**Rolling base station for an MRI patient monitor**

**Who and why**
- Hospitals and imaging centres that monitor patients during scans. A nurse rolls it to the scanner, hangs the wireless display on it and connects the patient.
- Premium product: reliability and clean scanner images come before cost. 600 a year.

**What it must do**
- Carry the 9.1 kg display, the foot of its shoe 0.8 to 1.05 m above the floor. The display drops in without tools or knobs. The dock holds 360 N straight down at the display's shoe.
- Run 8 h on batteries at a mean 22 W, display included. Batteries are changed by hand.
- Inflate a blood pressure cuff to 300 mmHg, and deflate it by itself if power fails.
- Connect two breathing lines, a gas sample line, a fibre-optic temperature probe and two invasive pressure leads, defibrillator-proof (IEC 60601-2-34). The cuff hose must not fit a breathing port.
- Take a 50 N push at the edge of the connection area.

**Limits**
- Floor space 700 × 700 mm with the wheels in any position; 1.25 m high without the display.
- 36 kg without display and base cover.
- No tipping on a 10° slope, display on, wheels in any position. Stays parked on 5°.

**Environment**
- Beside a 1.5 T scanner (64 MHz): structure and fasteners non-magnetic, no radio noise in the image.
- Wiped with disinfectant; no loose internal lines outside.

**Must mate with**
- Display shoe: needs a slot 62 × 7 mm with a 56 mm opening in front, and two flat power contacts 16 mm apart, dead when the dock is empty. Data goes by 2.4 GHz radio.
- Moulded base cover, supplied separately: sits on two 6 mm pins, 400 mm apart.
- Mains adapter: 18.3 V, 5 A, barrel plug 5.5 × 2.5 mm.
- Cuff hoses with DN 5 couplings; breathing lines of 2.5 mm bore; waste gas hose of 7 mm bore.

**Design reasoning**

**What the magnet and the floor ask for**

Two things govern this cart. Beside the scanner nothing in the structure may be magnetic and no radio noise may escape, so I build in aluminium, brass, bronze, austenitic stainless steel and plastics, and put the noisy electronics, but for the panel's small boards, in a closed metal box. And 9.1 kg hangs nearly a metre up on a small base, so everything else heavy goes low.

I budget 32 kg for the cart, which makes 41.1 kg, or 403 N, with the display. The stems of the four castors stand 400 mm apart each way. A castor that trails inward brings its wheel 38 mm closer, so the support is never less than 162 mm from the centre. I estimate the loaded centre of mass at 0.45 m. A 10° slope moves its plumb line by 450 × tan 10° = 79 mm, which leaves 83 mm for masses off centre. With the castors turned outward and their pedals up, the cart is about 635 mm wide and as deep. A wider stance would soon use up the 700 mm.

**Where the pole stands**

A pole in the middle of the base would suit the display best, but would split the shielded box in two. I put its foot behind the box, 140 mm behind the centre. A straight pole from there would hang the display's shoe 88 mm behind the centre. Two opposed 40° bends bring the upper part 105 mm forward, and the shoe then hangs 17 mm ahead of the centre. With the straight pole, the display alone would move the total centre of mass back by 105 × 9.1 / 41.1 = 23 mm, or about 3° of tipping margin. One fixed height meets the brief; a telescope would have to carry air tubes and cables through a sliding joint.

The pole is 6061-T6 tube, 38.1 mm with a 4.8 mm wall, bent over a mandrel in the softer T4 temper and then aged. Under 360 N at the shoe its foot sees 360 × 0.157 = 56 N·m. The plain section has a modulus of 3,730 mm³, so 15 MPa; at the cross-bolt holes, with the full moment, about 20 MPa. The thick wall is there for the M4 and M5 threads. The pole stands in a turned socket on four M8 screws. Two M6 cross bolts bear on the pole itself through windows, and pull it against the front of the bore, so the 0.3 mm of play can't rattle.

**Base and box**

The frame is sand cast in A356. Milled from solid it would start as a 455 × 455 × 47 mm block of 26 kg, most of it chips; a die-casting tool would not pay at 600 a year. Casting asks for 1.5° of draft, rounded roots, and a 10 mm floor that feeds from the 19 mm rails. A 4 mm aluminium deck covers the pockets and the battery loom.

The electronics box is folded from 2 mm brass. Aluminium would be lighter, but I want the corner seams closed with strips soldered in behind them, and brass solders readily. Its sheet comes to about 0.4 m² × 2 mm × 8.5 = 6.8 kg; 3 mm would add 3.4 kg and use nearly all the slack to 36 kg. The lid closes on a 3 mm conductive foam gasket, and metal stops hold the flanges 2 mm apart, so the squeeze is a third however hard the screws are turned.

Each of the eight supply lines passes a 0.13 µH choke and a 4.7 nF feed-through capacitor. Their corner is at 1/(2π√LC) = 6.4 MHz, a tenth of the scanner's 64 MHz, which should give about 40 dB. The chokes and power coils have air cores, since ferrite would saturate here. Air lines cross the wall through long brass fittings with 2 mm bores. Two aerials stand outside the box.

**Batteries changed by a finger**

Two 120 Wh packs slide in at the front, under the frame. A bronze leaf with an acetal catch holds each one. Pressing the leaf frees the pack, and a sprung rod pushes it out by 40 mm. Its pull tab, which ended 7 mm inside the mouth, then stands 33 mm out. The spring has a rate of 0.295 N/mm and is compressed by 64 mm, so it pushes with 19 N on the latched pack; 7 N are left at the end. The tray is moulded in PC-ABS without slides; its front leans 3° so that the mould's halves can shut on each other in the mouths.

The adapter gives 18.3 × 5 = 91.5 W, against 22 W of mean load and 29 W of charging.

**Dock**

A screw clamp would need a third hand while two hold the display. I use a slot that is open at the top, in a milled aluminium cradle over a bronze sliding plate. The shoe pushes in a plunger by 2 mm, and a microswitch behind it trips near half way and feeds the live one of the two contacts. A two-part collar clamps the dock to the pole, and a 6 mm dowel in the pole's wall carries the load if the clamp slips: 360 / 28 = 13 MPa in shear. The four M3 cradle screws take 90 N each, about 18 MPa.

**Patient connections**

The panel is a moulded two-part shell, 223 × 130 mm, just below the dock. Hung on its plastic bosses alone it would creep loose, so two 12 mm aluminium yokes are screwed to the pole and carry both shells. A 50 N push at the edge turns the panel with 50 × 0.111 = 5.6 N·m. Each yoke is clamped with 3 kN, and together they hold 2 × 0.15 × 3,000 × 0.019 = 17 N·m by friction.

The cuff ports are DN 5 coupling plugs and the breathing ports are small barbs, so neither hose fits the other. The invasive pressure sockets are plastic but for their contacts, and their circuits float behind a 5 kV barrier. Both cuff valves are open at rest, so a power failure vents the cuff. The pump is piezoelectric, as a motor would bring magnets.

All tubes and leads to the panel and dock run up inside the pole, and printed nylon bushes line the harness holes. Every line to the front shell has a loop that lets it stand 100 mm off.

**Making and assembling it**

Flat and folded pieces are laser-cut and bent; holes close to a bend are drilled afterwards. Fittings are turned from bar, and the dock is milled. The two hoods under the frame are printed in nylon like the bushes, and vapour-smoothed so that they wipe clean. Castors, packs, pump, gas analyser and connectors are bought.

Castors go into the frame first, then the loom, the deck, the socket and the pole with its harness. The box is built and closed on the bench, and held by four screws from below. Panel and dock follow, then the battery tray, and the hoods once its lines are plugged in. For service the dock unplugs as a unit, and the supply filter comes out through the box's front wall.

**Check against the brief**

- Display height: met, 920 mm. It drops in without tools: met.
- 360 N on the dock: met by calculation, straight down at the shoe. Even tripled for the notch, the 20 MPa at the pole's bolt holes stay far below the 240 MPa or so at which 6061-T6 yields. The display's overhang also loads the cradle's lips; that needs a proof test with a real display.
- 8 h: met. About 218 Wh of the 240 can be used, and 218 / 22 = 9.9 h. Packs of 98 Wh would give 8.1 h when new, and less than 8 h as they age. These last 8 h until they are down to 8 × 22 / 218 = 81% of their capacity, and must then be replaced. New ones leave 218 / 8 - 22 = 5.25 W in hand, should the cuff pump run more than I reckon. Above 100 Wh each, they ship under the full rules for dangerous goods.
- Batteries by hand: met.
- Cuff: 300 mmHg is 0.4 bar. A pump's flow dies away at its end pressure, so one that ends at 0.4 bar would have nothing in hand. This one ends at 0.6 bar; if its flow falls evenly, 2 × (1 - 0.4 / 0.6) = 0.7 l/min are left at 300 mmHg. It could also overfill the cuff, so the cuff board's guard cuts off pump and valves at 330 mmHg, which vents the cuff. Pressure, flow at 300 mmHg, venting time and cut-off are to be tested.
- Patient connections: met, each line has its port. Hoses not interchangeable: met. Defibrillator protection: to be tested.
- 50 N on the panel: met by calculation.
- Floor space: met, about 635 mm each way. Height: met, 1,097 mm. Mass: met by estimate, 32 kg.
- Tipping at 10°: I expect about 18°; to be tested.
- Parking on 5°: met by calculation, with the brakes of all four castors down; to be tested both ways. Brakes on the front castors alone would not do. If those stood uphill and every wheel trailed uphill, they would carry about 120 N and have to hold 403 × sin 5° = 35 N, a friction of 0.29; across the slope the free rear end would also try to swing downhill. With all four locked, a friction of tan 5° = 0.09 is enough. A raised pedal sweeps 117 mm round its stem, so the adapter inlet's bracket ends 127 mm ahead of the rear left one.
- Non-magnetic structure and fasteners: met by material, but cold-drawn 304 springs can turn slightly magnetic, so each batch is checked. The magnet could tear a pack with iron in it out of a nurse's hand, so the packs are built from pouch cells without steel cans or nickel tabs. The pull on a loose pack must still be measured at the scanner before release. They fit the bays: 120 Wh in 110 × 190 × 22 mm is 261 Wh per litre, about three fifths of what bare pouch cells hold.
- Radio noise: to be tested. The panel's pressure board has a converter of its own, outside the metal box, so the plastic shells need a conductive lining, which isn't in the model yet. Disinfectant on the PC-ABS, acetal and nylon parts: to be tested.
- No loose lines outside: met for panel and dock, and round the box once the base cover is on. Met under the frame too, where the adapter jack's short lead and the end of the battery loom would lie open: a hood closes in each of them, clear of the castors' swing.
- Slot, contacts, cover pins, adapter and hoses: met, to the given sizes. Contacts dead when empty: met. Data by 2.4 GHz radio: the board and its two aerials are there, but the link must be tried beside the scanner with the base cover on.
- Cost: not costed.

design.py (build123d, millimetres) builds the pieces and their assembly, and ends with product, the parts list, where each made piece names the folder of its shop programs. Its other words: bodies: what moves as one, the first standing still; joins: how the copies of a body hold; joints: a tree, each at 0 in the pose drawn; after: joints that move first; holds_by: the pair that keeps a setting, or hand, or load; loose: taken away before the rest moves; flexible: thin and springy; stops: copies that meet at the end of a range; followers: pushed along until they touch; rolls: how it runs on the floor; springs: their two ends; cables: drawn only; order: each copy with the way it comes from, and how far; show: about six seconds of the product at work; comes_out: pulls right out; along: threaded on before the wire is fixed; limbs: a latch, tab or flap that bends as part of its piece; carries: the load of its use; yearly: how many are made in a year; spec: the ratings, loads, sizes and flows of such a product; tools: tool points with their payload. Part 1 of 5:

FILE: design.py
"""Rolling base station of an MRI patient monitor, with its base cover and display off. Its structure and fasteners are non-magnetic."""

import functools
import math

from build123d import *


CLEAR = {2: 2.4, 2.5: 2.9, 3: 3.4, 4: 4.5, 5: 5.5, 6: 6.6, 8: 9}  # ISO 273 clearance holes
PITCH = {2: 0.4, 2.5: 0.45, 3: 0.5, 4: 0.7, 5: 0.8, 6: 1, 8: 1.25, 12: 1.75}  # ISO 261 coarse threads
COUNTERBORE = {4: 8, 5: 10}  # for ISO 4762 heads
EDGE_BEVEL = 1
EDGE_BREAK = 0.3  # milled on the rims of sheets that are too large to tumble
SUNK_HEAD_D = 11.2  # ISO 10642 M5
CLINCH_HOLE = {"M3 standoff": 4.2, "M4 standoff": 7.1, "M4 nut": 5.4, "M5 nut": 6.4}  # holes for self-clinching parts
LIMITER_D, LIMITER_L, LIMITER_HEAD_D, LIMITER_HEAD_T = 6, 3, 9, 0.8  # a brass sleeve takes the clamp load of each M4 screw through a moulding

# Castors: the origin is on the floor under the stem, and the wheel trails toward +x
STEM = 200  # half the distance between stems
CASTOR_H = 135
CASTOR_D = 52
CASTOR_SEAM = 123
STEM_M, STEM_L = 12, 25
KINGPIN_D = 12
SWIVEL_BEARING = (32, 10, 106)  # outside, width and height above the floor
WHEEL_D, WHEEL_W = 100, 32
RIM_D, GUARD_D = 87, 71
TRAIL = 38
AXLE_D = 8
FORK_W, FORK_GAP, LEG_R = 44, 35, 17.5
PEDAL_PIVOT = (63, 107)
PEDAL_TOP, PEDAL_TOE = (81, 121), (104, 73)
PEDAL_W, PEDAL_ARM_W = 35, 28
PEDAL_SWING = 35
PEDAL_SEAM, PEDAL_PIN, PEDAL_PIN_D = 35, 41, 2.5  # along the pedal: the seam of its toe, and the pin hole in its sides
PEDAL_STOP_R, PEDAL_STOP_ANGLE = 8, -20
CAM_R, CAM_OVER = 1.5, 8  # the brake cam's nose, and its degrees past centre
SHOE_T, SHOE_W, SHOE_ARM, SHOE_TIP, SHOE_PIN = 1.5, 20, 26, 8, 3  # the brake shoe between cam and tread
SHOE_BITE, SHOE_LIFT = 0.5, 1.9  # into the tread, and the degrees by which it rises
CASTORS = {"front left": (-STEM, -STEM, 140), "front right": (STEM, -STEM, 238), "rear left": (-STEM, STEM, 257), "rear right": (STEM, STEM, 325)}

# Frame and deck
FRAME_TOP, RAIL_Z = 182, 163
FRAME_X, FRAME_Y = 212, 216
BOSS_D, BOSS_BLEND, BOSS_EDGE_R, RAIL_EDGE_R = 55, 30, 16, 7
FRAME_DRAFT = 1.5
ARCH_FOOT, ARCH_TOP, ARCH_R = 172.5, 159, 16
WEB_X, WEB_Y = 190, 198
FLOOR_T = 10  # the floor closes the frame, and is half as thick as the rails, so that it fills and feeds with them
ROOF_X, ROOF_REAR = 135, 126  # it is machined flat this far underneath, where it roofs the battery bays
RIB_X, RIB_Y, RIB_W, RIB_H, RIB_R = 192, 200, 16, 24, 12  # the rib that runs under it from boss to boss, at the sides and behind the pole
POCKET_X, POCKET_Y, POCKET_R, CAST_FILLET = 172, 178, 6, 3
BAR_X, BAR_W = 124, 16  # bars under the deck
CROSS_BARS = (-120, 10)
POLE_SEAT_Y, POLE_PAD_D = 112, 84  # the pole's seat is solid from here back
WIRE_WAY_X, WIRE_WAY_W, WIRE_WAY_Z = 100, 24, 169  # an open channel for the battery loom
LOOM_HOLE_Y, LOOM_HOLE = 163, 23  # its round plug drops through here
FIXTURE_SCREWS = [(s * 152, y) for s in (-1, 1) for y in (-110, -40, 80, 150)]  # M6 screws through the floor hold the casting on the mill, from either side
FIXTURE_SEAT_D, FIXTURE_SEAT_H = 18, 2  # their heads lie sunk below the cutter
FIXTURE_DOWELS, FIXTURE_DOWEL_D, FIXTURE_DOWEL_L = [(-BAR_X, -100), (BAR_X, 35)], 8, 8  # H7; they locate the second side to the first
DECK_X, DECK_Y, DECK_R, DECK_PLAY = 187, 204, 5, 0.4
FRAME_BEVEL = 0.5  # milled round the deck and under the rails
DECK_T = 4  # just takes the countersunk heads
DECK_Z = FRAME_TOP - DECK_T
DECK_SCREWS = [(s * BAR_X, y) for s in (-1, 1) for y in (-140, -20, 70, 165)]
COVER_PINS = [(s * 200, -152) for s in (-1, 1)]
COVER_PIN_D, COVER_PIN_H, COVER_PIN_M, COVER_PIN_THREAD, COVER_PIN_RELIEF = 6, 8, 4, 8, 1.5
COVER_PIN_EYE = (2, 3)  # diameter and height of the hole for a tommy bar
BUSH_AT, BUSH_HOLE, BUSH_SLOT = (WIRE_WAY_X, -188), 16, 6  # the loom is slipped in through the slot
STRIP_X, STRIP_Y, STRIP_H, STRIP_T, STRIP_FOOT = 138, -208, 7, 1.5, 26
STRIP_GAP = (-69, -18)  # the aerial lies between the two strips
STRIP_RELIEF = (22, 10)  # the foot is narrower over this length, to pass the wire bush
STRIP_SCREWS = [(x, -189) for x in (-120, -88, 0, 120)]
AERIAL_D, AERIAL_REACH, AERIAL_H = 9, 44, 96
AERIAL_ROOTS = [(-68.5, -199.5), (-128, 108)]  # the second is the other radio channel's
CLAMP_T, CLAMP_W, CLAMP_SCREW = 1.5, 10, (20, 11.5)  # the P-clip that holds an aerial, and its screw from the aerial's root
AERIAL_AXIS_H = CLAMP_T + AERIAL_D / 2
CLAMP_SCREWS = [(x + CLAMP_SCREW[0], y + CLAMP_SCREW[1]) for x, y in AERIAL_ROOTS]

# Adapter inlet: it faces outward under the left rail
INLET_X, INLET_Y, INLET_T = -194, 45, 2  # out of reach of the rear castor's raised pedal
INLET_W, INLET_H, INLET_FOOT, INLET_DROP = 56, 27, 18, 15
INLET_SCREWS, RIB_THREAD = [(RIB_W / 2 - RIB_X, INLET_Y + s * 14) for s in (-1, 1)], 12
JACK_M, JACK_L, JACK_BOOT, JACK_FLANGE, JACK_LEAD_D = 12, 16, 4, 2, 5
BARREL_D, BARREL_L, ADAPTER_CORD_Z, ADAPTER_BOOT = 5.5, 9.5, 13, 24  # DC barrel plug 5.5 x 2.5
CORD_D, CORD_SCREW, CORD_REACH, CORD_MOUTH = 7, (RIB_W / 2 - RIB_X, -15), 20, 5.6  # an open clip takes the cord's pull off the plug

# Battery tray: the origin is under the middle of the frame
TRAY_WALL, TRAY_DRAFT = 3, 1
TRAY_FRONT_DRAFT = 3  # the mould's halves shut on each other in the bays' mouths, so the front leans more
TRAY_FILLET, TRAY_RIB_FILLET = TRAY_WALL / 2, TRAY_WALL / 4  # where walls meet, and at the roots of ribs
TRAY_WING_T = 2  # at the foot of the front's slanted ends
TRAY_FRONT, TRAY_REAR = -FRAME_Y, 122
TRAY_H, TRAY_TOP_X, TRAY_BOTTOM_X, TRAY_SIDE_X = 32, 131, 119, 116
TRAY_SCREWS = [(s * BAR_X, y) for s in (-1, 1) for y in (-170, -55, 100)]
TRAY_GUSSETS = (-150, -100, -40, 20, 75)
DIVIDER_W = 4.5
BAY_X = 57.5
BAY_H = 23
SKIDS, SKID_W = (32, 45), 2.4
KEEL_TOP_W, KEEL_W, KEEL_H, KEEL_END = 45, 38, 6, -130
LATCH_W, LATCH_T, LATCH_FRONT, LATCH_END = 44, 0.6, -207, -149
LATCH_ROOT, LATCH_BLADE_W = -195, 36  # the part that bends is narrow enough to dip into the keel
LATCH_SCREW_X, LATCH_SCREW_Y, LATCH_Z = 16, -200, -27
LATCH_STOP_Y, LATCH_STOP_GAP = -162, 3.2  # a rib keeps a finger from overbending the leaf
CATCH_W, CATCH_L, CATCH_H, CATCH_RAMP, CATCH_SCREW_X = 22, 19, 5.7, 10, 6
CATCH_SCREW_Y = LATCH_END - 5
PACK_W, PACK_L, PACK_H = 110, 190, 22  # the packs lie behind their latches
PACK_FRONT = LATCH_END + 0.5
PACK_REAR, PACK_NOSE = PACK_FRONT + PACK_L, 2  # the chamfer leads it into the bay
PACK_OVER = 2.5  # it can be pushed so much further: 3 past the catch, of which tolerances and the catch's lean take 1.7
BLADE_L, JAW_DEPTH = 12, 4  # 4.5 of each blade is in the jaws of a pack that rests on its catch
PULL_TAB_X, PULL_TAB_W, PULL_TAB_L, PULL_TAB_LOOP = 40, 26, 60, 20
STOP_T, STOP_TOP, STOP_BUTTRESS, STOP_BUTTRESS_X = 3, -4, 18, 33.5  # the ribs that the packs bear on at the back
EJECTOR_X, EJECTOR_Z, EJECTOR_D, EJECTOR_L, EJECTOR_PLAY, EJECTOR_TRAVEL = 15, -13, 8, 122, 0.3, 40
EJECTOR_CLIP = (6, 12, 0.7)  # DIN 6799: groove, outside and thickness
EJECTOR_SPRING_D, EJECTOR_WIRE, EJECTOR_FREE = 10.5, 0.9, 95  # 19 N on the latched pack, and 7 N at the end of the stroke
BLOCK_Y, BLOCK_SCREW_X, BLOCK_Z = PACK_REAR + PACK_OVER + 6.5, 24, -21
TAPPING_BOSS_D, TAPPING_PILOT = 7, 2.3  # for ST2.9 screws
GLAND_Y, GLAND_Z, GLAND_M, GLAND_THREAD, GLAND_L = 60, -16, 12, 8, 22  # for the inlet's lead, in the left wall
LOOM_X, LOOM_Z, LOOM_M = 92, -14, 16  # the socket for the battery loom

# Hoods over the jack's lead and the loom's end; their ears are screwed to the frame's underside
HOOD_T, HOOD_R, HOOD_PLAY, HOOD_EAR = 2, 8, 0.4, (12, 14, 3)  # the ears' width, length and thickness
LEAD_HOOD_X, LEAD_HOOD_Y = -117.4, (23, 72)  # it ends at the tray's wall, between two gussets
LOOM_HOOD_X, LOOM_HOOD_Y, LOOM_HOOD_H = (77, 115), 178, 28  # it also covers the loom's hole in the frame
HOOD_SCREWS = [(-164, LEAD_HOOD_Y[0] - 7), (-164, LEAD_HOOD_Y[1] + 7), (LOOM_HOOD_X[0] - 7, 143), (LOOM_HOOD_X[1] + 7, 143)]

# Electronics box: tub and lid have their origin over the middle of the frame
BOX_X, BOX_FRONT, BOX_REAR = 171, -178, 75
WING_X, WING_REAR = 40, 132
BOX_T, BOX_R, BOX_FLANGE, SEAM = 2, 2, 15, 0.2
BOX_BEND = BOX_T + BOX_R
TUB_H = 76
GASKET_T, LID_STOP_L = 3, 4  # the lid is screwed down on clinch standoffs, which set the gasket's squeeze
LID_GAP = LID_STOP_L - BOX_T
LID_TOP = 316
LID_Z = FRAME_TOP + TUB_H + LID_GAP
LID_H = LID_TOP - LID_Z
STEP_H, STEP_Y = 32, -79
LAP = 12
SEAM_STRIP_T = 1
FLANGE_HOLE = 7.5  # from the wall
FRONT_LID_SCREWS = [(-160 + 64 * i, BOX_FRONT - FLANGE_HOLE) for i in range(6)]
BRACKET_FRONT, BRACKET_REAR, BRACKET_H, BRACKET_T = -110, 90, 50, 1.5
BRACKET_Y = (BRACKET_FRONT + BRACKET_REAR) / 2
BRACKET_HOLES = (-81, -27, 27, 81)
FINGERS, FINGER_PITCH, FINGER_W, FINGER_RISE, FINGER_T, FINGER_CLIP = 4, 4.75, 3.4, 3, 0.2, 7  # the contact strip on the left bracket's front edge
SIDE_SCREW_X = BOX_X + FLANGE_HOLE
BRACKET_SCREWS = [(s * SIDE_SCREW_X, BRACKET_Y + y) for s in (-1, 1) for y in BRACKET_HOLES]
TOP_LID_SCREWS = [(-SIDE_SCREW_X, -171), (SIDE_SCREW_X, -171), (SIDE_SCREW_X, 122), *[(x, BOX_REAR + FLANGE_HOLE) for x in (-130, -80, -30, 20)], *[(x, WING_REAR + FLANGE_HOLE) for x in (55, 105, 155)]]
CORNER_LID_SCREW = (WING_X - FLANGE_HOLE, 112)
BOX_SCREWS = [(-150, -150), (150, -150), (-150, 50), (150, 110)]
SOUND_HOLE, SOUND_HOLES = 4, [(-2, -19), (7, -17), (18, -20), (2, -27), (12, -26), (23, -29), (-4, -35), (8, -35), (17, -36)]  # unevenly spaced, in the lid's rear wall
MANIFOLD_X, MANIFOLD_Z, MANIFOLD_SCREW_X = -104, 28, 35
EARTH_X, EARTH_Z = 13, 9
FILTER_X, FILTER_Z = 140.5, 43
FILTER_PLATE = (50, 28, 1.5)
FILTER_SCREWS = [(a * 21.5, b * 9) for a in (-1, 1) for b in (-1, 1)]
HEADER_W, HEADER_H, HEADER_L, HEADER_DROP = 36, 9, 13, 3
PLUG_BARB, PLUG_BARB_W, PLUG_BARB_Z = 0.5, 6, 9
HEADER_PINS = [(i - 3.5) * 4.2 for i in range(8)]
CUP_D, CUP_L, HEADER_TAIL = 1.8, 4, 10  # its pins end in solder cups, which are open upward
COAX_PORTS, COAX_HOLE = [(-158, 16), (-138, 33)], 6.4  # y and z of the SMA bulkheads in the left wall
AIR_PORTS, REAR_PORT_Z = (-156, -138, -120, -102), 56  # cuff, cuff sense, exhaust and gas sample
TRUNK_PORT_X, TRUNK_PORT_M = -48, 16
DIN_PORTS, DIN_PORT_M, VGA_X, SERVICE_Z = (66, 146), 14, 106, 45  # keyboard, mouse and screen
SHELF_X, SHELF_Y, SHELF_DEPTH, SHELF_TOP = 165, -3, 124, 86  # it stands 4 clear of each wall
SHELF_RAIL_W, SHELF_RAIL_H, SHELF_RAIL_L, SHELF_RAIL_POST = 22, 20, 126, 12
SHELF_RAIL_TOP = SHELF_TOP - SHELF_RAIL_POST
SHELF_RAIL_NUTS, SHELF_RAIL_POSTS, SHELF_POST_X, SHELF_SLOT = (-40, 40), (-55, 55), 157, 3  # the slots take up the tub's width
SHELF_SCREWS, SHELF_SCREW_Z = [SHELF_Y + y for y in SHELF_RAIL_NUTS], 62

# Inside the box
BOARD_T, BOARD_R, BOARD_HOLE, STANDOFF_H = 1.6, 2, 3.2, 10
SUPPLY_AT, SUPPLY_SIZE = (97, -50), (130, 140)
CUFF_AT, CUFF_SIZE = (-100, -98), (110, 80)
PROCESSOR_AT, PROCESSOR_SIZE = (80, -3), (160, 100)
RADIO_AT, RADIO_SIZE = (-105, -3), (100, 80)
BOARD_EDGE = 5  # from the edges to the mounting holes
COMPUTER_X, COMPUTER_SIZE, COMPUTER_RISE = 32, (95.89, 90.17), 15  # PC/104 outline
PC104_HOLES = [(5.08, 5.08), (85.09, 5.08), (8.89, 90.81), (82.55, 90.81)]  # along the bus edge, and from it
COMPUTER_HOLES = [(COMPUTER_SIZE[0] / 2 - v, u - COMPUTER_SIZE[1] / 2) for u, v in PC104_HOLES]
PROCESSOR_SCREWS = [(-75, -45), (-75, 45)]
SUPPLY_PLUGS = {"in": (30, -61), "cuff": (-58, -46), "processor": (-58, -20), "gas": (-58, 5), "pole": (-32, 62)}
CUFF_PLUGS = {"power": (48, -16), "link": (48, 14), "pump": (-30, 33), "valve 1": (-20, -33), "valve 2": (10, -33)}
CUFF_SENSORS = [(-42, 8), (-22, 8)]
PROCESSOR_PLUGS = {"power": (-54, -43), "cuff": (-32, -43), "gas": (-60, 43), "panel": (-36, 43), "radio": (-74, 0), "computer": (-24, 0)}
RADIO_PLUGS = {"link": (43, 0), "aerial 1": (-30, -32), "aerial 2": (5, -32)}
CAN_W, CAN_H, CAN_L, CAN_T, CAN_PLAY = 36, 10, 50, 0.5, 0.7  # the filter passes the tub's wall with this play
CAN_AXIS, CAN_COVER_H = 3.5, 3.5  # its lines run so high over its bottom, straight on from their pins
CAN_BOTTOM = FILTER_Z - HEADER_DROP - CAN_AXIS
FILTER_CAP_D, FILTER_CAP_TAIL = 3, 6
CHOKE_D, CHOKE_L, CHOKE_WIRE, CHOKE_LEADS = 3.8, 14, 1, (5, 20)
CHOKE_START = HEADER_TAIL - CUP_L - FILTER_PLATE[2]  # behind the plate
CHOKE_SPAN = CHOKE_L + sum(CHOKE_LEADS)
MANIFOLD_SIZE, GALLERY_Y, MANIFOLD_THREAD = (86, 25, 20), 14, 7
VALVE_X, BARB_X = (-14, 14), (-29, 0, 29)
SUBPLATE_AT, SUBPLATE_SIZE, SUBPLATE_T = (-67, 3), (186, 104), 2
BUFFERS = [(x, y) for x in (-50, 70) for y in (-44, 44)]
BUFFER_POST, BUFFER_H = 12, 15
BENCH_X, BENCH_SIZE = 22, (120, 70, 44)
BENCH_SCREWS = [(a * 50, b * 25) for a in (-1, 1) for b in (-1, 1)]
BENCH_BARBS, BENCH_LANES = (-71, -85), (-120, -111)  # exhaust and gas sample: where they end on its front, and where their tubes pass it
PUMP_X, PUMP_SIZE = -64, (38, 60, 22)
PUMP_SCREWS = [(0, -20), (0, 20)]

# Brass air fittings
NIPPLE_M, NIPPLE_PITCH, NIPPLE_BORE, NIPPLE_RELIEF = 8, 0.75, 2, (6.8, 2)
BARB_D, BARB_NECK, BARB_TIP, BARB_L = 3.3, 2.8, 2.5, 8  # for 4 x 2.5 polyurethane tube
PORT_HEAD, CUFF_PORT_HEAD, PORT_THREAD = (10, 4), (12, 4), 11  # hexagons: across flats, and height
COUPLING_D, COUPLING_SPIGOT, COUPLING_NECK, COUPLING_GROOVE, COUPLING_L = 7.9, 5.9, 6.2, (3, 5.5), 13.5  # the plug of a DN 5 quick coupling, as on cuff hoses
FEED_HEAD, FEED_THREAD = (12, 10), 8
EXHAUST_HEAD, EXHAUST_THREAD = (10, 4), 12
EXHAUST_BARB, EXHAUST_NECK, EXHAUST_TIP, EXHAUST_L = 8.5, 7, 6.5, 11  # for a scavenging hose of 7 bore

# Pole: the origin is at its foot
POLE_D, POLE_WALL = 38.1, 4.8  # 1.5 x 0.188 inch tube, whose wall takes M4 and M5 threads
SOCKET_Y, SOCKET_BORE = 140, 38.4
POLE_Y, POLE_OFFSET = SOCKET_Y - (SOCKET_BORE - POLE_D) / 2, 105  # the cross bolts draw it against the front of the bore
POLE_FOOT, POLE_TOP = 169, 1092
POLE_BEND_Z, POLE_BEND_R, POLE_BEND = 440, 100, 40
POLE_SLANT = (POLE_OFFSET - 2 * POLE_BEND_R * (1 - math.cos(math.radians(POLE_BEND)))) / math.sin(math.radians(POLE_BEND))
POLE_TANGENT = POLE_BEND_R * math.tan(math.radians(POLE_BEND / 2))
POLE_KNEES = (POLE_BEND_Z + POLE_TANGENT, POLE_BEND_Z + POLE_TANGENT + POLE_OFFSET / math.tan(math.radians(POLE_BEND)))
UPPER_Y = POLE_Y - POLE_OFFSET
POLE_BOLTS = (202, 224)
SADDLE_D, SADDLE_T, SADDLE_WINDOW = 16, 3, 16.5  # the bolts' heads bear on the pole itself, through windows in the socket
HARNESS_Z, HARNESS_HOLE, PANEL_EXIT_Z, DOCK_EXIT_D = 238, 22, 779, 11
DOCK_BUSH_L, BUSH_RIB = 6.5, 0.25
LINER_WALL, LINER_PLAY, LINER_BARB, LINER_SLIT, LINER_TONGUE = 1.5, 0.25, 0.4, 4, 7  # the harness's two bushes
HARNESS_D, TIE_W, TIE_T = 17.2, 2.5, 1
SOCKET_HARNESS_HOLE = HARNESS_HOLE + 1  # the bush's bead passes it
SOCKET_D, SOCKET_TOP, SOCKET_FOOT, SOCKET_SPIGOT, SOCKET_WAY = 48, 254, 164, 46, 30
SOCKET_FLANGE_D, SOCKET_FLANGE_T, SOCKET_PCD, SOCKET_PLAY = 78, 8, 62, 0.1
SOCKET_SCREWS = [(SOCKET_PCD / 2 * math.cos(math.radians(a)), SOCKET_PCD / 2 * math.sin(math.radians(a))) for a in (45, 135, 225, 315)]
STAY_Y, STAY_T, STAY_LEFT, STAY_EAR_X, STAY_RIGHT = 152, 2, -110, -39.5, -19
STAY_TOP, STAY_KNEE, STAY_SHOULDER, STAY_NOTCH_Z, STAY_EAR_TOP = 323, 254, -50, 311, 339
STAY_BOLT_Z, STAY_EYE, STAY_EAR_L, STAY_FOOT = 321, (-54, 304), 22, 24
STAY_SCREWS = [(-98, 168), (-58, 168)]
SPACER_D = 11
POLE_SCREW_M = 4
SPACER_L = -STAY_EAR_X - STAY_T - POLE_D / 2

# Connector panel: the origin is on the pole's axis, y is up and z points to the user
PANEL_Z = 792.5
FRONT_ROWS = [(0, 111.5, 65), (28, 110.7, 63.8), (58, 109.2, 61.4), (90, 106.5, 57.5)]  # z, half width, half height
REAR_ROWS = [(0, 111.5, 65), (-18, 110.6, 64), (-36, 108.5, 62)]
PANEL_BOW, PANEL_CORNER, PANEL_EDGE_R, REAR_EDGE_R = 11, 16, 5, 8
SHELL_WALL, SHELL_LIP, SHELL_DRAFT = 2.5, 2, 1
SHELL_FILLET, SHELL_BOSS_FILLET = SHELL_WALL / 2, 0.8  # at the roots of the large bosses, and of the small ones
FACE_HALF, FACE_Z, FACE_T = (98, 48), 87, 1
FACE_FRONT = FACE_Z + FACE_T
FACE_BACK = FACE_Z - SHELL_WALL
SMALL_PORTS, SMALL_COLLAR = [(-20, 31), (20, 31)], 16
CUFF_PORTS, LARGE_COLLAR = [(-13.5, 0), (13.5, 0)], 20
COLLAR_H, COLLAR_SEAT = 4, 2.5
PRESSURE_PORTS, PRESSURE_M = [(-20, -31), (20, -31)], 16
LAMP_AT, LAMP_M = (64.5, 31), 10
ROCKER_AT, ROCKER_CUT = (64.5, 0), (13, 19.2)
GUARD_SIZE, GUARD_WALL, GUARD_FLOOR, GUARD_SLOPE = (31, 38, 5), 3, 1.2, 2.5
FIBRE_AT, FIBRE_CUT = (64.5, -31), (12.4, 11.4)
TRAP_AT, TRAP_SIZE, TRAP_CUT = (-62.5, 0), (48, 74), (44.4, 70.4)
EXHAUST_X, EXHAUST_BUSH = -36, (17, 12)
YOKES, YOKE_T, YOKE_M = (-45, 45), 12, 5  # two metal yokes are screwed to the pole, and carry both shells
YOKE_BACK, YOKE_HALF, YOKE_ROOT, YOKE_HORN = -27, 93, 42, (24, -4)
YOKE_SCREW_X, PANEL_POST_X, PANEL_POST_Z, PANEL_POST_L = 60, 87, 73, 45
YOKE_FACE = PANEL_POST_Z - 2 * PANEL_POST_L
YOKE_SCREWS, PANEL_POSTS = ([(s * x, y) for s in (-1, 1) for y in YOKES] for x in (YOKE_SCREW_X, PANEL_POST_X))
PANEL_OPENING = 100  # every line to the front shell has a loop that lets it come off so far, and 10 more
LOOP_Z, LOOP_FOLDS, LEAD_LOOP_X = 58, [(-58, 43, 29), (-26, 49, 34)], 98  # where the loops lie
PANEL_BOARD_X, PANEL_BOARD_Z, PANEL_BOARD_SIZE = 60, -24, (76, 64)
PANEL_PLUGS = {"trunk": (-32, -13), "thermometer": (-32, 3.5), "rocker": (-32, 16.5), "lamp": (-23, 25), "pressure 1": (-2, -26), "pressure 2": (15, -26)}
PANEL_SENSORS = [(-2, 24), (14, 24)]
THERMOMETER_AT, THERMOMETER_SIZE, THERMOMETER_PORT, THERMOMETER_PLUG = (-52, -12), (48, 44), (-10, -9), (0, 16)
THERMOMETER_BLOCK_H, FIBRE_PLUG_L = 10, 22
SPEAKER_D, SPEAKER_EARS, SPEAKER_TAGS = 40, [(0, -25), (0, 25)], (14, -8)  # it lies on the rear shell's back, behind the pole
SOUNDER_AT, SOUNDER_D, SOUNDER_EARS, SOUNDER_TAGS = (-52, 24), 23, [(-16, 0), (16, 0)], (0, 0)
SOUNDER_EAR_D, SOUNDER_EAR_T, SOUNDER_TAG_H = 8, 1.5, 2
GRILLE_HOLE, GRILLE = 3, [(0, 1), (6, 3), (-5, 5), (-6, -2), (2, -6), (8, -4), (1, 9), (-4, -10), (-12, 2), (12, 7), (-9, 11), (7, 13), (6, -12), (-11, -8), (14, -1)]  # unevenly spaced; the sounder has the first five

# Display dock: the origin is on the pole's axis, level with the cradle's lip; axes as for the panel
DOCK_Z = 929
DOCK_X, DOCK_SHOULDER, DOCK_CROWN = 38, 60, 70
DOCK_FACE, DOCK_PLATE_T, DOCK_SLOT, DOCK_LIP = 46, 2, 7, 5
CRADLE_Z = DOCK_FACE + DOCK_PLATE_T
DOCK_BOTTOM, DOCK_SLOPE = -14, 10
WINDOW_HALF, SLOT_HALF, SLOT_FLOOR = 28, 31, -9
CLAMP_GAP, SEAT_D = 0.5, 38.1
CAP_R, CAP_H, CAP_Y, CAP_SEAT = 36, 40, 28, -10
CAP_SCREWS = [(a * 27.5, b * 11) for a in (-1, 1) for b in (-1, 1)]
CRADLE_SCREWS = [(a * 34.5, y) for a in (-1, 1) for y in (-3, 52)]
DETENTS = [(a * 27, 58.5) for a in (-1, 1)]
DETENT_M, DETENT_HOLE = 4, 11
DOWEL_D, DOWEL_L, DOWEL_PROUD = 6, 16, 4
CARRIER_X, CARRIER_Y, CARRIER_BACK, CARRIER_WALL, CARRIER_R = 31, 9, 22, 36, 4
CARRIER_SCREW_X, CARRIER_SCREW_Z, CARRIER_SCREW_SEAT = 26, 38, -12
NOSE_X, NOSE_TOP = 12, 3
SWITCH_BAY_X, SWITCH_BAY_FLOOR, DOCK_EXIT_Y = (-16, 16), 12, -3
DOCK_PLUG_Z, DOCK_PLUG_SIZE, DOCK_SLACK = 6, (6.4, 4.6, 12), 45  # it lies in the pole on a loop of its leads, and comes out through the bush with the dock
CONTACT_X, CONTACT_Y, CONTACT_SIZE, CONTACT_SCREW_Y = 8, -3, (4, 10, 4), -5
SLEEVE_D, SLEEVE_L = 3.5, CRADLE_Z - CONTACT_SIZE[2] - CARRIER_WALL  # tag, sleeve and contact are clamped metal on metal
TAG_D, TAG_T, WAVE_T, M2_BORE = 5, 0.3, 0.5, 2.2
PLUNGER_Y, PLUNGER_D, PLUNGER_L, PLUNGER_TAIL, PLUNGER_TRAVEL = -3.5, 6, 5, 2.9, 2
PLUNGER_TIP = CRADLE_Z + PLUNGER_TRAVEL
PLUNGER_CONE = PLUNGER_TRAVEL + 0.4  # its foot stays under the plate's face
SPRING_SEAT, SPRING_D, SPRING_WIRE, SPRING_FREE = 38, 4.2, 0.4, 9
SPRING_L = PLUNGER_TIP - PLUNGER_L - SPRING_SEAT
TAIL_END = CARRIER_WALL - 2
SWITCH_T, SWITCH_HOLES, SWITCH_THREAD, SWITCH_TAGS = 5.8, (-3.25, 3.25), 6.5, (-5.08, 5.08)
BUTTON_X, BUTTON_FREE, BUTTON_STROKE = -1.5, 7.4, 2.3  # from the switch's holes; the plunger bears straight on it, and trips it after 1 +-0.2 of its 2
SWITCH_X, SWITCH_Y, SWITCH_Z = -BUTTON_X, PLUNGER_Y + SWITCH_T / 2, TAIL_END - BUTTON_FREE

UP = (Align.CENTER, Align.CENTER, Align.MIN)
CUT = Mode.SUBTRACT


# ---------------------------------------------------------------- sketches used throughout

def patch(x0, y0, x1, y1, r=0):
    """A rectangle between two corners."""
    with BuildSketch() as sketch:
        with Locations(((x0 + x1) / 2, (y0 + y1) / 2)):
            Rectangle(abs(x1 - x0), abs(y1 - y0))
        if r:
            fillet(sketch.vertices(), r)
    return sketch.sketch


def outline(*points):
    """A polygon; a point's third number rounds that corner."""
    with BuildSketch() as sketch:
        Polygon(*[p[:2] for p in points], align=None)
        for x, y, r in (p for p in points if len(p) > 2):
            fillet(sketch.vertices().sort_by_distance((x, y, 0))[0], r)
    face = sketch.face()
    return face if face.normal_at().Z > 0 else -face


def bent(t, r, *points):
    """The section of a sheet whose middle runs through the points, with an inside radius r."""
    with BuildSketch() as sketch:
        with BuildLine():
            FilletPolyline(*points, radius=r + t / 2)
        trace(line_width=t)
    return sketch.sketch


def discs(d, places):
    with BuildSketch() as sketch:
        with Locations(*places):
            Circle(d / 2)
    return sketch.sketch


def side(x):
    """A plane for sketches in y and z; it extrudes toward +x."""
    return Plane.YZ.offset(x)


def front(y):
    """A plane for sketches in x and z; it extrudes toward -y."""
    return Plane.XZ.offset(-y)


def level(z):
    return Plane.XY.offset(z)


def corners(size, edge=BOARD_EDGE):
    return [(a * (size[0] / 2 - edge), b * (size[1] / 2 - edge)) for a in (-1, 1) for b in (-1, 1)]


def shifted(places, x, y=0):
    return [(x + a, y + b) for a, b in places]


def make_turned(*profile):
    """A piece revolved about z from points (radius, z)."""
    with BuildPart() as piece:
        revolve(Plane.XZ * outline(*profile), Axis.Z)
    return piece.part


def make_ring(outside, bore, height, z=0):
    return make_turned((bore / 2, z), (outside / 2, z), (outside / 2, z + height), (bore / 2, z + height))


# ---------------------------------------------------------------- castors, bought whole

AXLE = Location((TRAIL, 0, WHEEL_D / 2), (90, 0, 0))
PEDAL_STOP = (PEDAL_PIVOT[0] + PEDAL_STOP_R * math.cos(math.radians(PEDAL_STOP_ANGLE)), PEDAL_PIVOT[1] + PEDAL_STOP_R * math.sin(math.radians(PEDAL_STOP_ANGLE)))
TO_PIVOT = Vector(PEDAL_PIVOT) - Vector(TRAIL, WHEEL_D / 2)
SHOE = Location(Vector(TRAIL, WHEEL_D / 2) + TO_PIVOT.normalized() * (WHEEL_D / 2 - SHOE_BITE), -math.degrees(math.atan2(TO_PIVOT.X, TO_PIVOT.Y)))  # in the side view, where it bites
SHOE_PIVOT = tuple((SHOE * Pos(-SHOE_ARM, SHOE_T / 2)).position)[:2]


def make_castor_head():
    _, width, low = SWIVEL_BEARING
    r, pin, top = CASTOR_D / 2, KINGPIN_D / 2, CASTOR_H + STEM_L
    return make_turned((0, low - 2), (8.5, low - 2), (8.5, low - 0.05), (pin - 0.03, low - 0.05), (pin - 0.03, low + width + 0.05), (8.5, low + width + 0.05), (8.5, CASTOR_SEAM + 0.3),
                       (r, CASTOR_SEAM + 0.3, 0.8), (r, CASTOR_H, 1.5), (STEM_M / 2, CASTOR_H), (STEM_M / 2, top - 1), (STEM_M / 2 - 1, top), (0, top))


def make_castor_fork():
    outside, width, low = SWIVEL_BEARING
    hub = Vector(TRAIL + 2, WHEEL_D / 2 - 2)
    heel, toe = (hub + Vector(LEG_R, 0).rotate(Axis.Z, a) for a in (214, 42))
    back = [(36, 77, 6), (46, 85, 4), (76, 85, 2), (76, 104, 10), (62, 117, 12), (18, 121)]
    with BuildSketch() as profile:
        add(outline((toe.X, toe.Y), *back, (-10, 121), (-10, 86), (-1, 77, 12), (heel.X, heel.Y)))
        with Locations(hub):
            Circle(LEG_R)
    with BuildPart() as fork:
        extrude(front(0) * profile.sketch, FORK_W / 2, both=True)
        fillet([e for f in fork.faces().filter_by(Axis.Y) for e in f.edges() if e.center().Z > 94 and e.center().X > 18], 3)
        with BuildPart():  # the barrel round the swivel bearing
            for z, across in ((76, FORK_W - 3), (92, FORK_W + 3), (108, CASTOR_D - 1), (CASTOR_SEAM, CASTOR_D - 0.1)):
                with BuildSketch(level(z)):
                    Ellipse(CASTOR_D / 2, across / 2)
            loft()
            extrude(front(0) * outline((-30, 94), (-10, 86.2, 20), (0, 77.5), (14, 84), (30, 104), (30, 60), (-30, 60)), CASTOR_D, both=True, mode=CUT)
        with Locations(AXLE):
            Cylinder(WHEEL_D / 2 + 2.5, FORK_GAP, mode=CUT)
            Cylinder(AXLE_D / 2, FORK_W - 4, mode=CUT)
        Cylinder(outside / 2, low + width, align=UP, mode=CUT)
        with Locations((0, 0, low)):
            Cylinder(8.7, CASTOR_H, align=UP, mode=CUT)
        extrude(front(0) * patch(PEDAL_PIVOT[0] - 10, 70, 90, 125), PEDAL_ARM_W / 2 + 0.2, both=True, mode=CUT)
        extrude(front(0) * discs(5, [PEDAL_PIVOT]), PEDAL_ARM_W / 2 + 1, both=True)
        extrude(front(0) * discs(3, [PEDAL_STOP]), PEDAL_ARM_W / 2 + 1, both=True)
        extrude(front(0) * (SHOE * patch(-SHOE_ARM - 5, -9, SHOE_TIP, 6)), SHOE_W / 2 + 0.3, both=True, mode=CUT)
        extrude(front(0) * discs(SHOE_PIN, [SHOE_PIVOT]), SHOE_W / 2 + 1, both=True)
    return fork.part


def make_castor_pedal():
    """The toothed swivel lock that it also sets lies inside the fork, and is not drawn."""
    pivot, top, toe = Vector(PEDAL_PIVOT), Vector(PEDAL_TOP), Vector(PEDAL_TOE)
    along, length = (toe - top).normalized(), (toe - top).length
    tread = Plane(origin=(top.X, 0, top.Y), x_dir=(along.X, 0, along.Y), z_dir=(-along.Y, 0, along.X))
    throw = (TO_PIVOT.length - WHEEL_D / 2 + SHOE_BITE - SHOE_T - CAM_R) / math.cos(math.radians(CAM_OVER))
    cam = Location(pivot, SHOE.orientation.Z - CAM_OVER)
    with BuildPart() as pedal:
        extrude(tread * patch(0, -PEDAL_W / 2, length, PEDAL_W / 2, 4), -9)
        fillet(pedal.faces().sort_by(Axis(tread.origin, tread.z_dir))[-1].edges(), 1.5)
        extrude(tread.offset(-4) * patch(3, 3 - PEDAL_W / 2, length - 3, PEDAL_W / 2 - 3, 2), -5, mode=CUT)
        for k in range(6):  # ribs for the foot
            with Locations(tread * Location((5 + k * (length - 10) / 5, 0, -0.8), (90, 0, 0))):
                Cylinder(2.2, PEDAL_W - 5)
        with BuildPart(mode=CUT):  # the seam of the toe
            extrude(tread * patch(PEDAL_SEAM - 0.3, -PEDAL_W, PEDAL_SEAM + 0.3, PEDAL_W), 9, both=True)
            extrude(tread.offset(-0.6) * patch(0, 0.6 - PEDAL_W / 2, length, PEDAL_W / 2 - 0.6), -9, mode=CUT)
        with Locations(tread * Location((PEDAL_PIN, 0, -5.5), (90, 0, 0))):
            Cylinder(PEDAL_PIN_D / 2, PEDAL_W, mode=CUT)
        with BuildSketch(front(0)):
            root = [top + along * s + Vector(along.Y, -along.X) * 3 for s in (6, 34)]
            add(outline((pivot.X, pivot.Y + 8), (root[0].X, root[0].Y), (root[1].X, root[1].Y), (pivot.X - 2, pivot.Y - 7.5)))
            with Locations(pivot):
                Circle(8.2)
            add(cam * outline((-7, 0), (-CAM_R, -throw), (CAM_R, -throw), (7, 0)))
            add(cam * discs(2 * CAM_R, [(0, -throw)]))
            with Locations(pivot):
                Circle(2.55, mode=CUT)
            with BuildLine(mode=Mode.PRIVATE):
                swing = CenterArc(PEDAL_PIVOT, PEDAL_STOP_R, PEDAL_STOP_ANGLE, -PEDAL_SWING)
            SlotArc(swing, 3.04, mode=CUT)
        extrude(amount=PEDAL_ARM_W / 2, both=True)
    return pedal.part


def make_castor_shoe():
    """Its pin in the fork takes the tread's drag either way, so that none reaches the cam; the castor's own spring lifts it."""
    with BuildPart() as shoe:
        with BuildSketch(front(0)):
            add(SHOE * patch(-SHOE_ARM, 0, SHOE_TIP, SHOE_T))
            add(discs(SHOE_PIN + 2 * SHOE_T, [SHOE_PIVOT]))
            add(discs(SHOE_PIN + 0.1, [SHOE_PIVOT]), mode=CUT)
        extrude(amount=SHOE_W / 2, both=True)
    return shoe.part


def make_castor_tyre():
    with BuildPart() as tyre:
        with BuildSketch(Plane.XZ):
            with BuildLine():
                shoulder, half = RIM_D / 2 + 2.5, WHEEL_W / 2 - 0.5
                Polyline((shoulder, half), (RIM_D / 2, half), (RIM_D / 2, -half), (shoulder, -half))
                ThreePointArc((shoulder, -half), (WHEEL_D / 2, 0), (shoulder, half))
            make_face()
        revolve(axis=Axis.Z)
    return tyre.part


def make_castor_rim():
    r, half, dish = RIM_D / 2, WHEEL_W / 2, GUARD_D / 2
    upper = [(r, half, 1), (dish, half), (dish, 3, 3), (15, 3, 3), (15, half - 2), (11, half - 2), (11, half - 9), (9, half - 9)]
    return make_turned(*upper, *[(p[0], -p[1], *p[2:]) for p in reversed(upper)])


def make_thread_guard():
    r, half = GUARD_D / 2, WHEEL_W / 2
    return make_turned((AXLE_D / 2 + 0.2, half - 1.8), (r - 2, half - 1.8), (r - 2, half - 5), (r, half - 5), (r, half - 0.5), (r - 6, half + 1.2, 12), (AXLE_D / 2 + 0.2, half + 1.2))


def make_castor_axle():
    with BuildPart() as axle:
        Cylinder(AXLE_D / 2, FORK_W - 4)
    return axle.part


# ---------------------------------------------------------------- frame and deck

STEMS = [place[:2] for place in CASTORS.values()]


def frame_plan(rail=0, boss=0):
    """The outline, with the rails and the bosses drawn in by so much."""
    x, y = FRAME_X - rail, FRAME_Y - rail
    with BuildSketch() as plan:
        Rectangle(2 * x, 2 * y)
        add(discs(BOSS_D - 2 * boss, STEMS))
        fillet([v for v in plan.vertices() if math.isclose(abs(v.X), x) or math.isclose(abs(v.Y), y)], BOSS_BLEND)
    return plan.sketch


def frame_crown():
    """Sections from the parting up: the rails' edges are rounded, and the bosses domed."""
    height, lean = FRAME_TOP - RAIL_Z, math.tan(math.radians(FRAME_DRAFT))
    for angle in (0, 14, 28, 42, 56, 70, 84):
        z = height * math.sin(math.radians(angle)) / math.sin(math.radians(84))
        turn = 1 - math.cos(math.radians(angle))
        yield level(z) * frame_plan(z * lean + RAIL_EDGE_R * turn ** 1.5, z * lean + BOSS_EDGE_R * turn)


def frame_pockets():
    """The hollows over the floor, between the rails, the bars and the pole's seat."""
    with BuildSketch() as plan:
        Rectangle(2 * POCKET_X, 2 * POCKET_Y)
        with Locations((-BAR_X, 0), (BAR_X, 0)):
            Rectangle(BAR_W, 2 * POCKET_Y, mode=CUT)
        with Locations(*[(0, y) for y in CROSS_BARS]):
            Rectangle(2 * BAR_X, BAR_W, mode=CUT)
        add(patch(-BAR_X, POLE_SEAT_Y, BAR_X, POCKET_Y), mode=CUT)
        add(discs(POLE_PAD_D, [(0, SOCKET_Y)]), mode=CUT)
        fillet(plan.vertices(), POCKET_R)
    with BuildPart() as pockets:
        extrude(level(FLOOR_T) * plan.sketch, FRAME_TOP - RAIL_Z, taper=-FRAME_DRAFT)
        fillet(pockets.edges().group_by(Axis.Z)[0], CAST_FILLET)
        extrude(level(FLOOR_T - FIXTURE_SEAT_H) * discs(FIXTURE_SEAT_D, FIXTURE_SCREWS), FIXTURE_SEAT_H, taper=-45)
    return pockets.part


def frame_rib():
    """Open toward the front, where the packs go in."""
    with BuildPart() as rib:
        extrude(-patch(-RIB_X, -STEM, RIB_X, RIB_Y).face(), RIB_H, taper=FRAME_DRAFT)
        root = rib.edges().group_by(Axis.Z)[-1]
        extrude(patch(-RIB_X - RIB_W / 4, -STEM - RIB_W / 4, RIB_X + RIB_W / 4, RIB_Y + RIB_W / 4), 1)
        fillet(root, CAST_FILLET)
        with BuildPart(mode=CUT) as room:
            extrude(-patch(RIB_W - RIB_X, -2 * STEM, RIB_X - RIB_W, RIB_Y - RIB_W, RIB_R).face(), RIB_H + 1, taper=-FRAME_DRAFT)
            fillet(room.edges().group_by(Axis.Z)[-1], CAST_FILLET)
    return rib.part


@functools.cache
def frame_casting():
    """The frame before it is machined; z = 0 is the rails' underside, where the flask parts."""
    drop = RAIL_Z - CASTOR_H
    with BuildSketch() as hollow:
        Rectangle(2 * WEB_X, 2 * WEB_Y)
        add(discs(BOSS_D - 0.4, STEMS), mode=CUT)
        fillet([v for v in hollow.vertices() if math.isclose(abs(v.X), WEB_X) or math.isclose(abs(v.Y), WEB_Y)], 4)
    arch = outline((-ARCH_FOOT, -drop), (-ARCH_TOP, 0, ARCH_R), (ARCH_TOP, 0, ARCH_R), (ARCH_FOOT, -drop), (ARCH_FOOT, -drop - 1), (-ARCH_FOOT, -drop - 1))
    with BuildPart() as frame:
        loft(list(frame_crown()))
        with BuildPart():  # the corner bosses and their webs
            extrude(-frame_plan().face(), drop, taper=FRAME_DRAFT)
            extrude(-hollow.face(), drop + 1, taper=-FRAME_DRAFT, mode=CUT)
            for plane in (Plane.XZ, Plane.YZ):
                extrude(plane * arch, 2 * STEM, both=True, mode=CUT)
        add(frame_rib())
        add(frame_pockets(), mode=CUT)
    return frame.part


STEM_HOLE, COVER_PIN_HOLE = STEM_L + 7, COVER_PIN_THREAD + 4


def deck_recess(inset=0):
    return patch(inset - DECK_X, inset - DECK_Y, DECK_X - inset, DECK_Y - inset, DECK_R + 0.5)


def deck_outline():
    return deck_recess(DECK_PLAY)


def wire_way():
    """The battery loom is laid in here before the deck goes on."""
    r = WIRE_WAY_W / 2
    return patch(WIRE_WAY_X - r, BUSH_AT[1] - r, WIRE_WAY_X + r, LOOM_HOLE_Y + r + 1, POCKET_R)


SEAT_THREADS = {8: shifted(SOCKET_SCREWS, 0, SOCKET_Y), 5: DECK_SCREWS + STAY_SCREWS, 4: TRAY_SCREWS + STRIP_SCREWS + CLAMP_SCREWS + HOOD_SCREWS}
RIB_THREADS = [*INLET_SCREWS, CORD_SCREW]
BOX_SCREW_ROOM = 12

def make_frame():
    """Its threads are drawn as deep as they are drilled."""
    seat = DECK_Z - RAIL_Z
    with BuildPart() as frame:
        add(frame_casting())
        extrude(level(seat) * deck_recess(), DECK_T + 1, mode=CUT)
        chamfer(frame.edges(Select.NEW).group_by(Axis.Z)[-1], FRAME_BEVEL)
        extrude(level(WIRE_WAY_Z - RAIL_Z) * wire_way(), seat, mode=CUT)
        extrude(level(CASTOR_H - RAIL_Z) * discs(STEM_M, STEMS), STEM_HOLE, mode=CUT)
        for d, places in ((SOCKET_SPIGOT, [(0, SOCKET_Y)]), (LOOM_HOLE, [(WIRE_WAY_X, LOOM_HOLE_Y)]), (BOX_SCREW_ROOM, BOX_SCREWS), (CLEAR[6], FIXTURE_SCREWS), *SEAT_THREADS.items()):
            extrude(discs(d, places), seat, mode=CUT)
        extrude(level(FRAME_TOP - RAIL_Z) * discs(COVER_PIN_M, COVER_PINS), -COVER_PIN_HOLE, mode=CUT)
        extrude(discs(FIXTURE_DOWEL_D, FIXTURE_DOWELS), FIXTURE_DOWEL_L, mode=CUT)
        extrude(level(-RIB_H) * discs(4, RIB_THREADS), RIB_THREAD, mode=CUT)
    return frame.part


def make_deck():
    """Covers the pockets and the loom, and carries the box; all other screws pass through it into the frame."""
    with BuildPart() as deck:
        extrude(deck_outline(), DECK_T)
        for d, places in ((SOCKET_SPIGOT + 1, [(0, SOCKET_Y)]), (CLEAR[8], SEAT_THREADS[8]), (CLEAR[5], BOX_SCREWS + STAY_SCREWS), (BUSH_HOLE, [BUSH_AT]), (CLEAR[4], STRIP_SCREWS + CLAMP_SCREWS)):
            extrude(discs(d, places), DECK_T, mode=CUT)
        extrude(patch(BUSH_AT[0] - BUSH_SLOT / 2, -DECK_Y, BUSH_AT[0] + BUSH_SLOT / 2, BUSH_AT[1]), DECK_T, mode=CUT)
        with Locations(*[(x, y, DECK_T) for x, y in DECK_SCREWS]):
            CounterSinkHole(CLEAR[5] / 2, SUNK_HEAD_D / 2, counter_sink_angle=90)
    return deck.part


def make_cover_pin():
    """The base cover's hem drops over it."""
    r, m = COVER_PIN_D / 2, COVER_PIN_M / 2
    with BuildPart() as pin:
        add(make_turned((0, -COVER_PIN_THREAD), (m - 0.5, -COVER_PIN_THREAD), (m, 0.5 - COVER_PIN_THREAD), (m, -COVER_PIN_RELIEF), (m - 0.5, -COVER_PIN_RELIEF), (m - 0.5, 0), (r, 0),
                        (r, COVER_PIN_H - 2), (r - 1.2, COVER_PIN_H), (0, COVER_PIN_H)))
        extrude(side(0) * discs(COVER_PIN_EYE[0], [(0, COVER_PIN_EYE[1])]), COVER_PIN_D, both=True, mode=CUT)
    return pin.part


def make_front_strip(left, right):
    """Holds the base cover's front hem; x is as in the cart, and y = 0 is its front face."""
    t = STRIP_T
    with BuildPart() as strip:
        extrude(side(left) * bent(t, t, (t / 2, STRIP_H), (t / 2, t / 2), (STRIP_FOOT, t / 2)), right - left)
        extrude(patch(BUSH_AT[0] - STRIP_RELIEF[0] / 2, STRIP_RELIEF[1], BUSH_AT[0] + STRIP_RELIEF[0] / 2, STRIP_FOOT + 5, 3), 2 * t, mode=CUT)
        extrude(discs(CLEAR[4], shifted(STRIP_SCREWS, 0, -STRIP_Y)), t, mode=CUT)
    return strip.part


def make_short_strip():
    return make_front_strip(-STRIP_X, STRIP_GAP[0])


def make_long_strip():
    return make_front_strip(STRIP_GAP[1], STRIP_X)


def make_p_clip(d):
    """A P-clip as its screw has drawn it shut; the origin is under that screw."""
    centre = (-CLAMP_SCREW[1], CLAMP_T + d / 2)
    with BuildPart() as clip:
        with BuildSketch(side(0)):
            add(discs(d + 2 * CLAMP_T, [centre]))
            add(patch(centre[0], 0, CLAMP_W / 2, 2 * CLAMP_T))
            add(discs(d, [centre]), mode=CUT)
        extrude(amount=CLAMP_W / 2, both=True)
        extrude(discs(4.3, [(0, 0)]), 2 * CLAMP_T, mode=CUT)
    return clip.part


def make_aerial():
    """A hinged 2.4 GHz whip: the SMA stud points to -x, the whip stands up."""
    with BuildPart() as aerial:
        extrude(side(0) * discs(AERIAL_D, [(0, 0)]), AERIAL_REACH)
        extrude(side(0) * discs(6.35, [(0, 0)]), -7)
        for z, lean, d in ((-5, 0, 11), (22, 0.3, 10.6), (48, -1.2, 8.6), (74, -2.8, 7.4), (AERIAL_H - 2, -5.6, 6.8)):
            with BuildSketch(level(z)):
                with Locations((AERIAL_REACH + lean, 0)):
                    Circle(d / 2)
        loft()
        fillet(aerial.faces().sort_by(Axis.Z)[-1].edges(), 2.4)
    return aerial.part


# ---------------------------------------------------------------- adapter inlet

def make_inlet_bracket():
    """x = 0 is its outer face, and z = 0 bears on the frame's rib."""
    t = INLET_T
    with BuildPart() as bracket:
        extrude(front(0) * bent(t, t, (t / 2, -INLET_H), (t / 2, -t / 2), (INLET_FOOT, -t / 2)), INLET_W / 2, both=True)
        fillet(bracket.edges().filter_by(Axis.X).group_by(Axis.Z)[0], 8)
        extrude(discs(CLEAR[4], shifted(INLET_SCREWS, -INLET_X, -INLET_Y)), -t, mode=CUT)
        extrude(side(0) * discs(JACK_M + 0.2, [(0, -INLET_DROP)]), t, mode=CUT)
    return bracket.part


def make_charge_jack():
    """Its lead is moulded on, so no terminal is bare."""
    with BuildPart() as jack:
        add(make_round_socket(JACK_M, 14, JACK_FLANGE, BARREL_D + 0.1, JACK_L))
        extrude(level(-JACK_L) * discs(JACK_M - 2, [(0, 0)]), -JACK_BOOT, taper=15)
    return jack.part


def make_adapter_plug():
    """It is only pushed in, and the jack's sprung contact holds it; its cord leaves along -y."""
    tip = JACK_FLANGE + 1 - BARREL_L
    with BuildPart() as plug:
        add(make_turned((0, tip), (BARREL_D / 2, tip, 0.6), (BARREL_D / 2, JACK_FLANGE), (6, JACK_FLANGE), (6, ADAPTER_CORD_Z + 6, 2), (0, ADAPTER_CORD_Z + 6)))
        extrude(front(0) * discs(CORD_D + 3, [(0, ADAPTER_CORD_Z)]), ADAPTER_BOOT)
    return plug.part


def make_cord_clip():
    """The cord is pressed in sideways, and pulled out again, by hand; the origin is under its screw."""
    y, z, half = -CORD_REACH, CLAMP_T + CORD_D / 2, CORD_MOUTH / 2
    with BuildPart() as clip:
        with BuildSketch(side(0)):
            add(discs(CORD_D + 2 * CLAMP_T, [(y, z)]))
            add(patch(y, 0, CLAMP_W / 2, 2 * CLAMP_T))
            add(discs(CORD_D, [(y, z)]), mode=CUT)
            add(outline((y, z - half), (y, z + half), (y - half, z + half), (y - CORD_D, z + CORD_MOUTH), (y - CORD_D, z - CORD_MOUTH), (y - half, z - half)), mode=CUT)
        extrude(amount=CLAMP_W / 2, both=True)
        extrude(discs(4.3, [(0, 0)]), 2 * CLAMP_T, mode=CUT)
    return clip.part


def hood_section(low, high, floor, wall=0):
    """The outside of a hood, open above, or with a wall the room inside it."""
    return outline((low + wall, wall), (low + wall, floor + wall, HOOD_R - wall), (high - wall, floor + wall, HOOD_R - wall), (high - wall, wall))


def make_lead_hood():
    """Shuts in the jack's lead between the inlet bracket, the frame's rib and the tray; axes as for the tray."""
    t, p, (fore, aft), (w, reach, h) = HOOD_T, HOOD_PLAY, LEAD_HOOD_Y, HOOD_EAR
    plate, foot, floor = INLET_X + INLET_T, -RIB_H - INLET_T - p, -RIB_H - INLET_H
    rib, edge, end, x = RIB_W - RIB_X, -TRAY_TOP_X - 1, LEAD_HOOD_X, HOOD_SCREWS[0][0]
    with BuildPart() as hood:
        extrude(front(aft + 1) * outline((rib + 5, 1), (rib + 0.6, -3.6), (rib + 0.6, foot), (plate + INLET_T + p, foot), (plate + INLET_T + p, foot - INLET_T), (plate + p, foot - INLET_T),
                                         (plate + p, floor - 1), (end, floor - 1), (end, -4.8), (edge, -4.8), (edge, 1)), aft - fore + 2)
        extrude(side(plate) * hood_section(fore, aft, floor), end - plate + 1, mode=Mode.INTERSECT)
        extrude(patch(x - w / 2, fore - reach, x + w / 2, aft + reach, 3), -h)
        extrude(side(plate) * hood_section(fore, aft, floor, t), end - t - plate, mode=CUT)
        extrude(side(end - 2 * t) * patch(fore + t, GLAND_Z - 11, aft - t, t), 3 * t, mode=CUT)  # the gland passes here
        extrude(discs(CLEAR[4], HOOD_SCREWS[:2]), -h, mode=CUT)
    return hood.part


def make_loom_hood():
    """Shuts in the loom's plug, and its leads up to the frame; axes as for the tray."""
    t, (left, right), aft, (w, reach, h) = HOOD_T, LOOM_HOOD_X, LOOM_HOOD_Y, HOOD_EAR
    length, y = aft - TRAY_REAR - HOOD_PLAY, HOOD_SCREWS[2][1]
    with BuildPart() as hood:
        extrude(front(aft) * hood_section(left, right, -LOOM_HOOD_H), length)
        extrude(patch(left - reach, y - w / 2, right + reach, y + w / 2, 3), -h)
        extrude(front(aft - t) * hood_section(left, right, -LOOM_HOOD_H, t), length, mode=CUT)
        extrude(discs(CLEAR[4], HOOD_SCREWS[2:]), -h, mode=CUT)
    return hood.part


def make_gland():
    """z = 0 bears on the wall."""
    r, bore = GLAND_M / 2, JACK_LEAD_D / 2
    with BuildPart() as gland:
        add(make_turned((bore, -GLAND_THREAD), (r, -GLAND_THREAD), (r, 5.5), (8.4, 5.5), (8.4, 16.5, 3), (r, GLAND_L), (bore, GLAND_L)))
        add(make_hexagon(15, 3.5, GLAND_M))
    return gland.part


# ---------------------------------------------------------------- battery tray

BAYS = (-BAY_X, BAY_X)
LATCH_SCREWS = [(x + s * LATCH_SCREW_X, LATCH_SCREW_Y) for x in BAYS for s in (-1, 1)]
BLOCK_SCREWS = [(x + s * BLOCK_SCREW_X, BLOCK_Y) for x in BAYS for s in (-1, 1)]
TRAY_LEAN, TRAY_FRONT_LEAN = math.tan(math.radians(TRAY_DRAFT)), math.tan(math.radians(TRAY_FRONT_DRAFT))
STOP_Y = PACK_REAR + PACK_OVER - (TRAY_H - TRAY_WALL - BAY_H + PACK_NOSE) * TRAY_LEAN  # the stop ribs' foot
EJECTORS = (-EJECTOR_X, EJECTOR_X)
EJECTOR_CLIP_Y = STOP_Y + STOP_T - (TRAY_H - TRAY_WALL + EJECTOR_Z - EJECTOR_CLIP[1] / 2) * TRAY_LEAN + EJECTOR_TRAVEL
EJECTOR_SPRING_Y = EJECTOR_CLIP_Y + EJECTOR_CLIP[2]
EJECTOR_SPRING_L = TRAY_REAR - TRAY_WALL + (EJECTOR_Z - EJECTOR_SPRING_D / 2) * TRAY_LEAN - EJECTOR_SPRING_Y


def tapered(low, high):
    """A block between two rectangles (z, x0, y0, x1, y1)."""
    (x0, x1, y0, y1), (u0, u1, v0, v1) = (sorted(box[::2]) + sorted(box[1::2]) for _, *box in (low, high))
    return Solid.make_wedge(x1 - x0, high[0] - low[0], y1 - y0, u0 - x0, y1 - v1, u1 - x0, y1 - v0, Plane(origin=(x0, y1, low[0]), x_dir=(1, 0, 0), z_dir=(0, -1, 0)))


def inside_corners(part):
    """The edges at which two faces meet in a hollow corner, and turn by more than 30 degrees."""
    sides = {}
    for face in part.faces():
        for edge in face.edges():
            sides.setdefault(edge, []).append((face.normal_at(edge @ 0.5), edge % 0.5))
    return [edge for edge, ((normal, along), *other) in sides.items() if other and normal.cross(other[0][0]).dot(along) < -0.5]
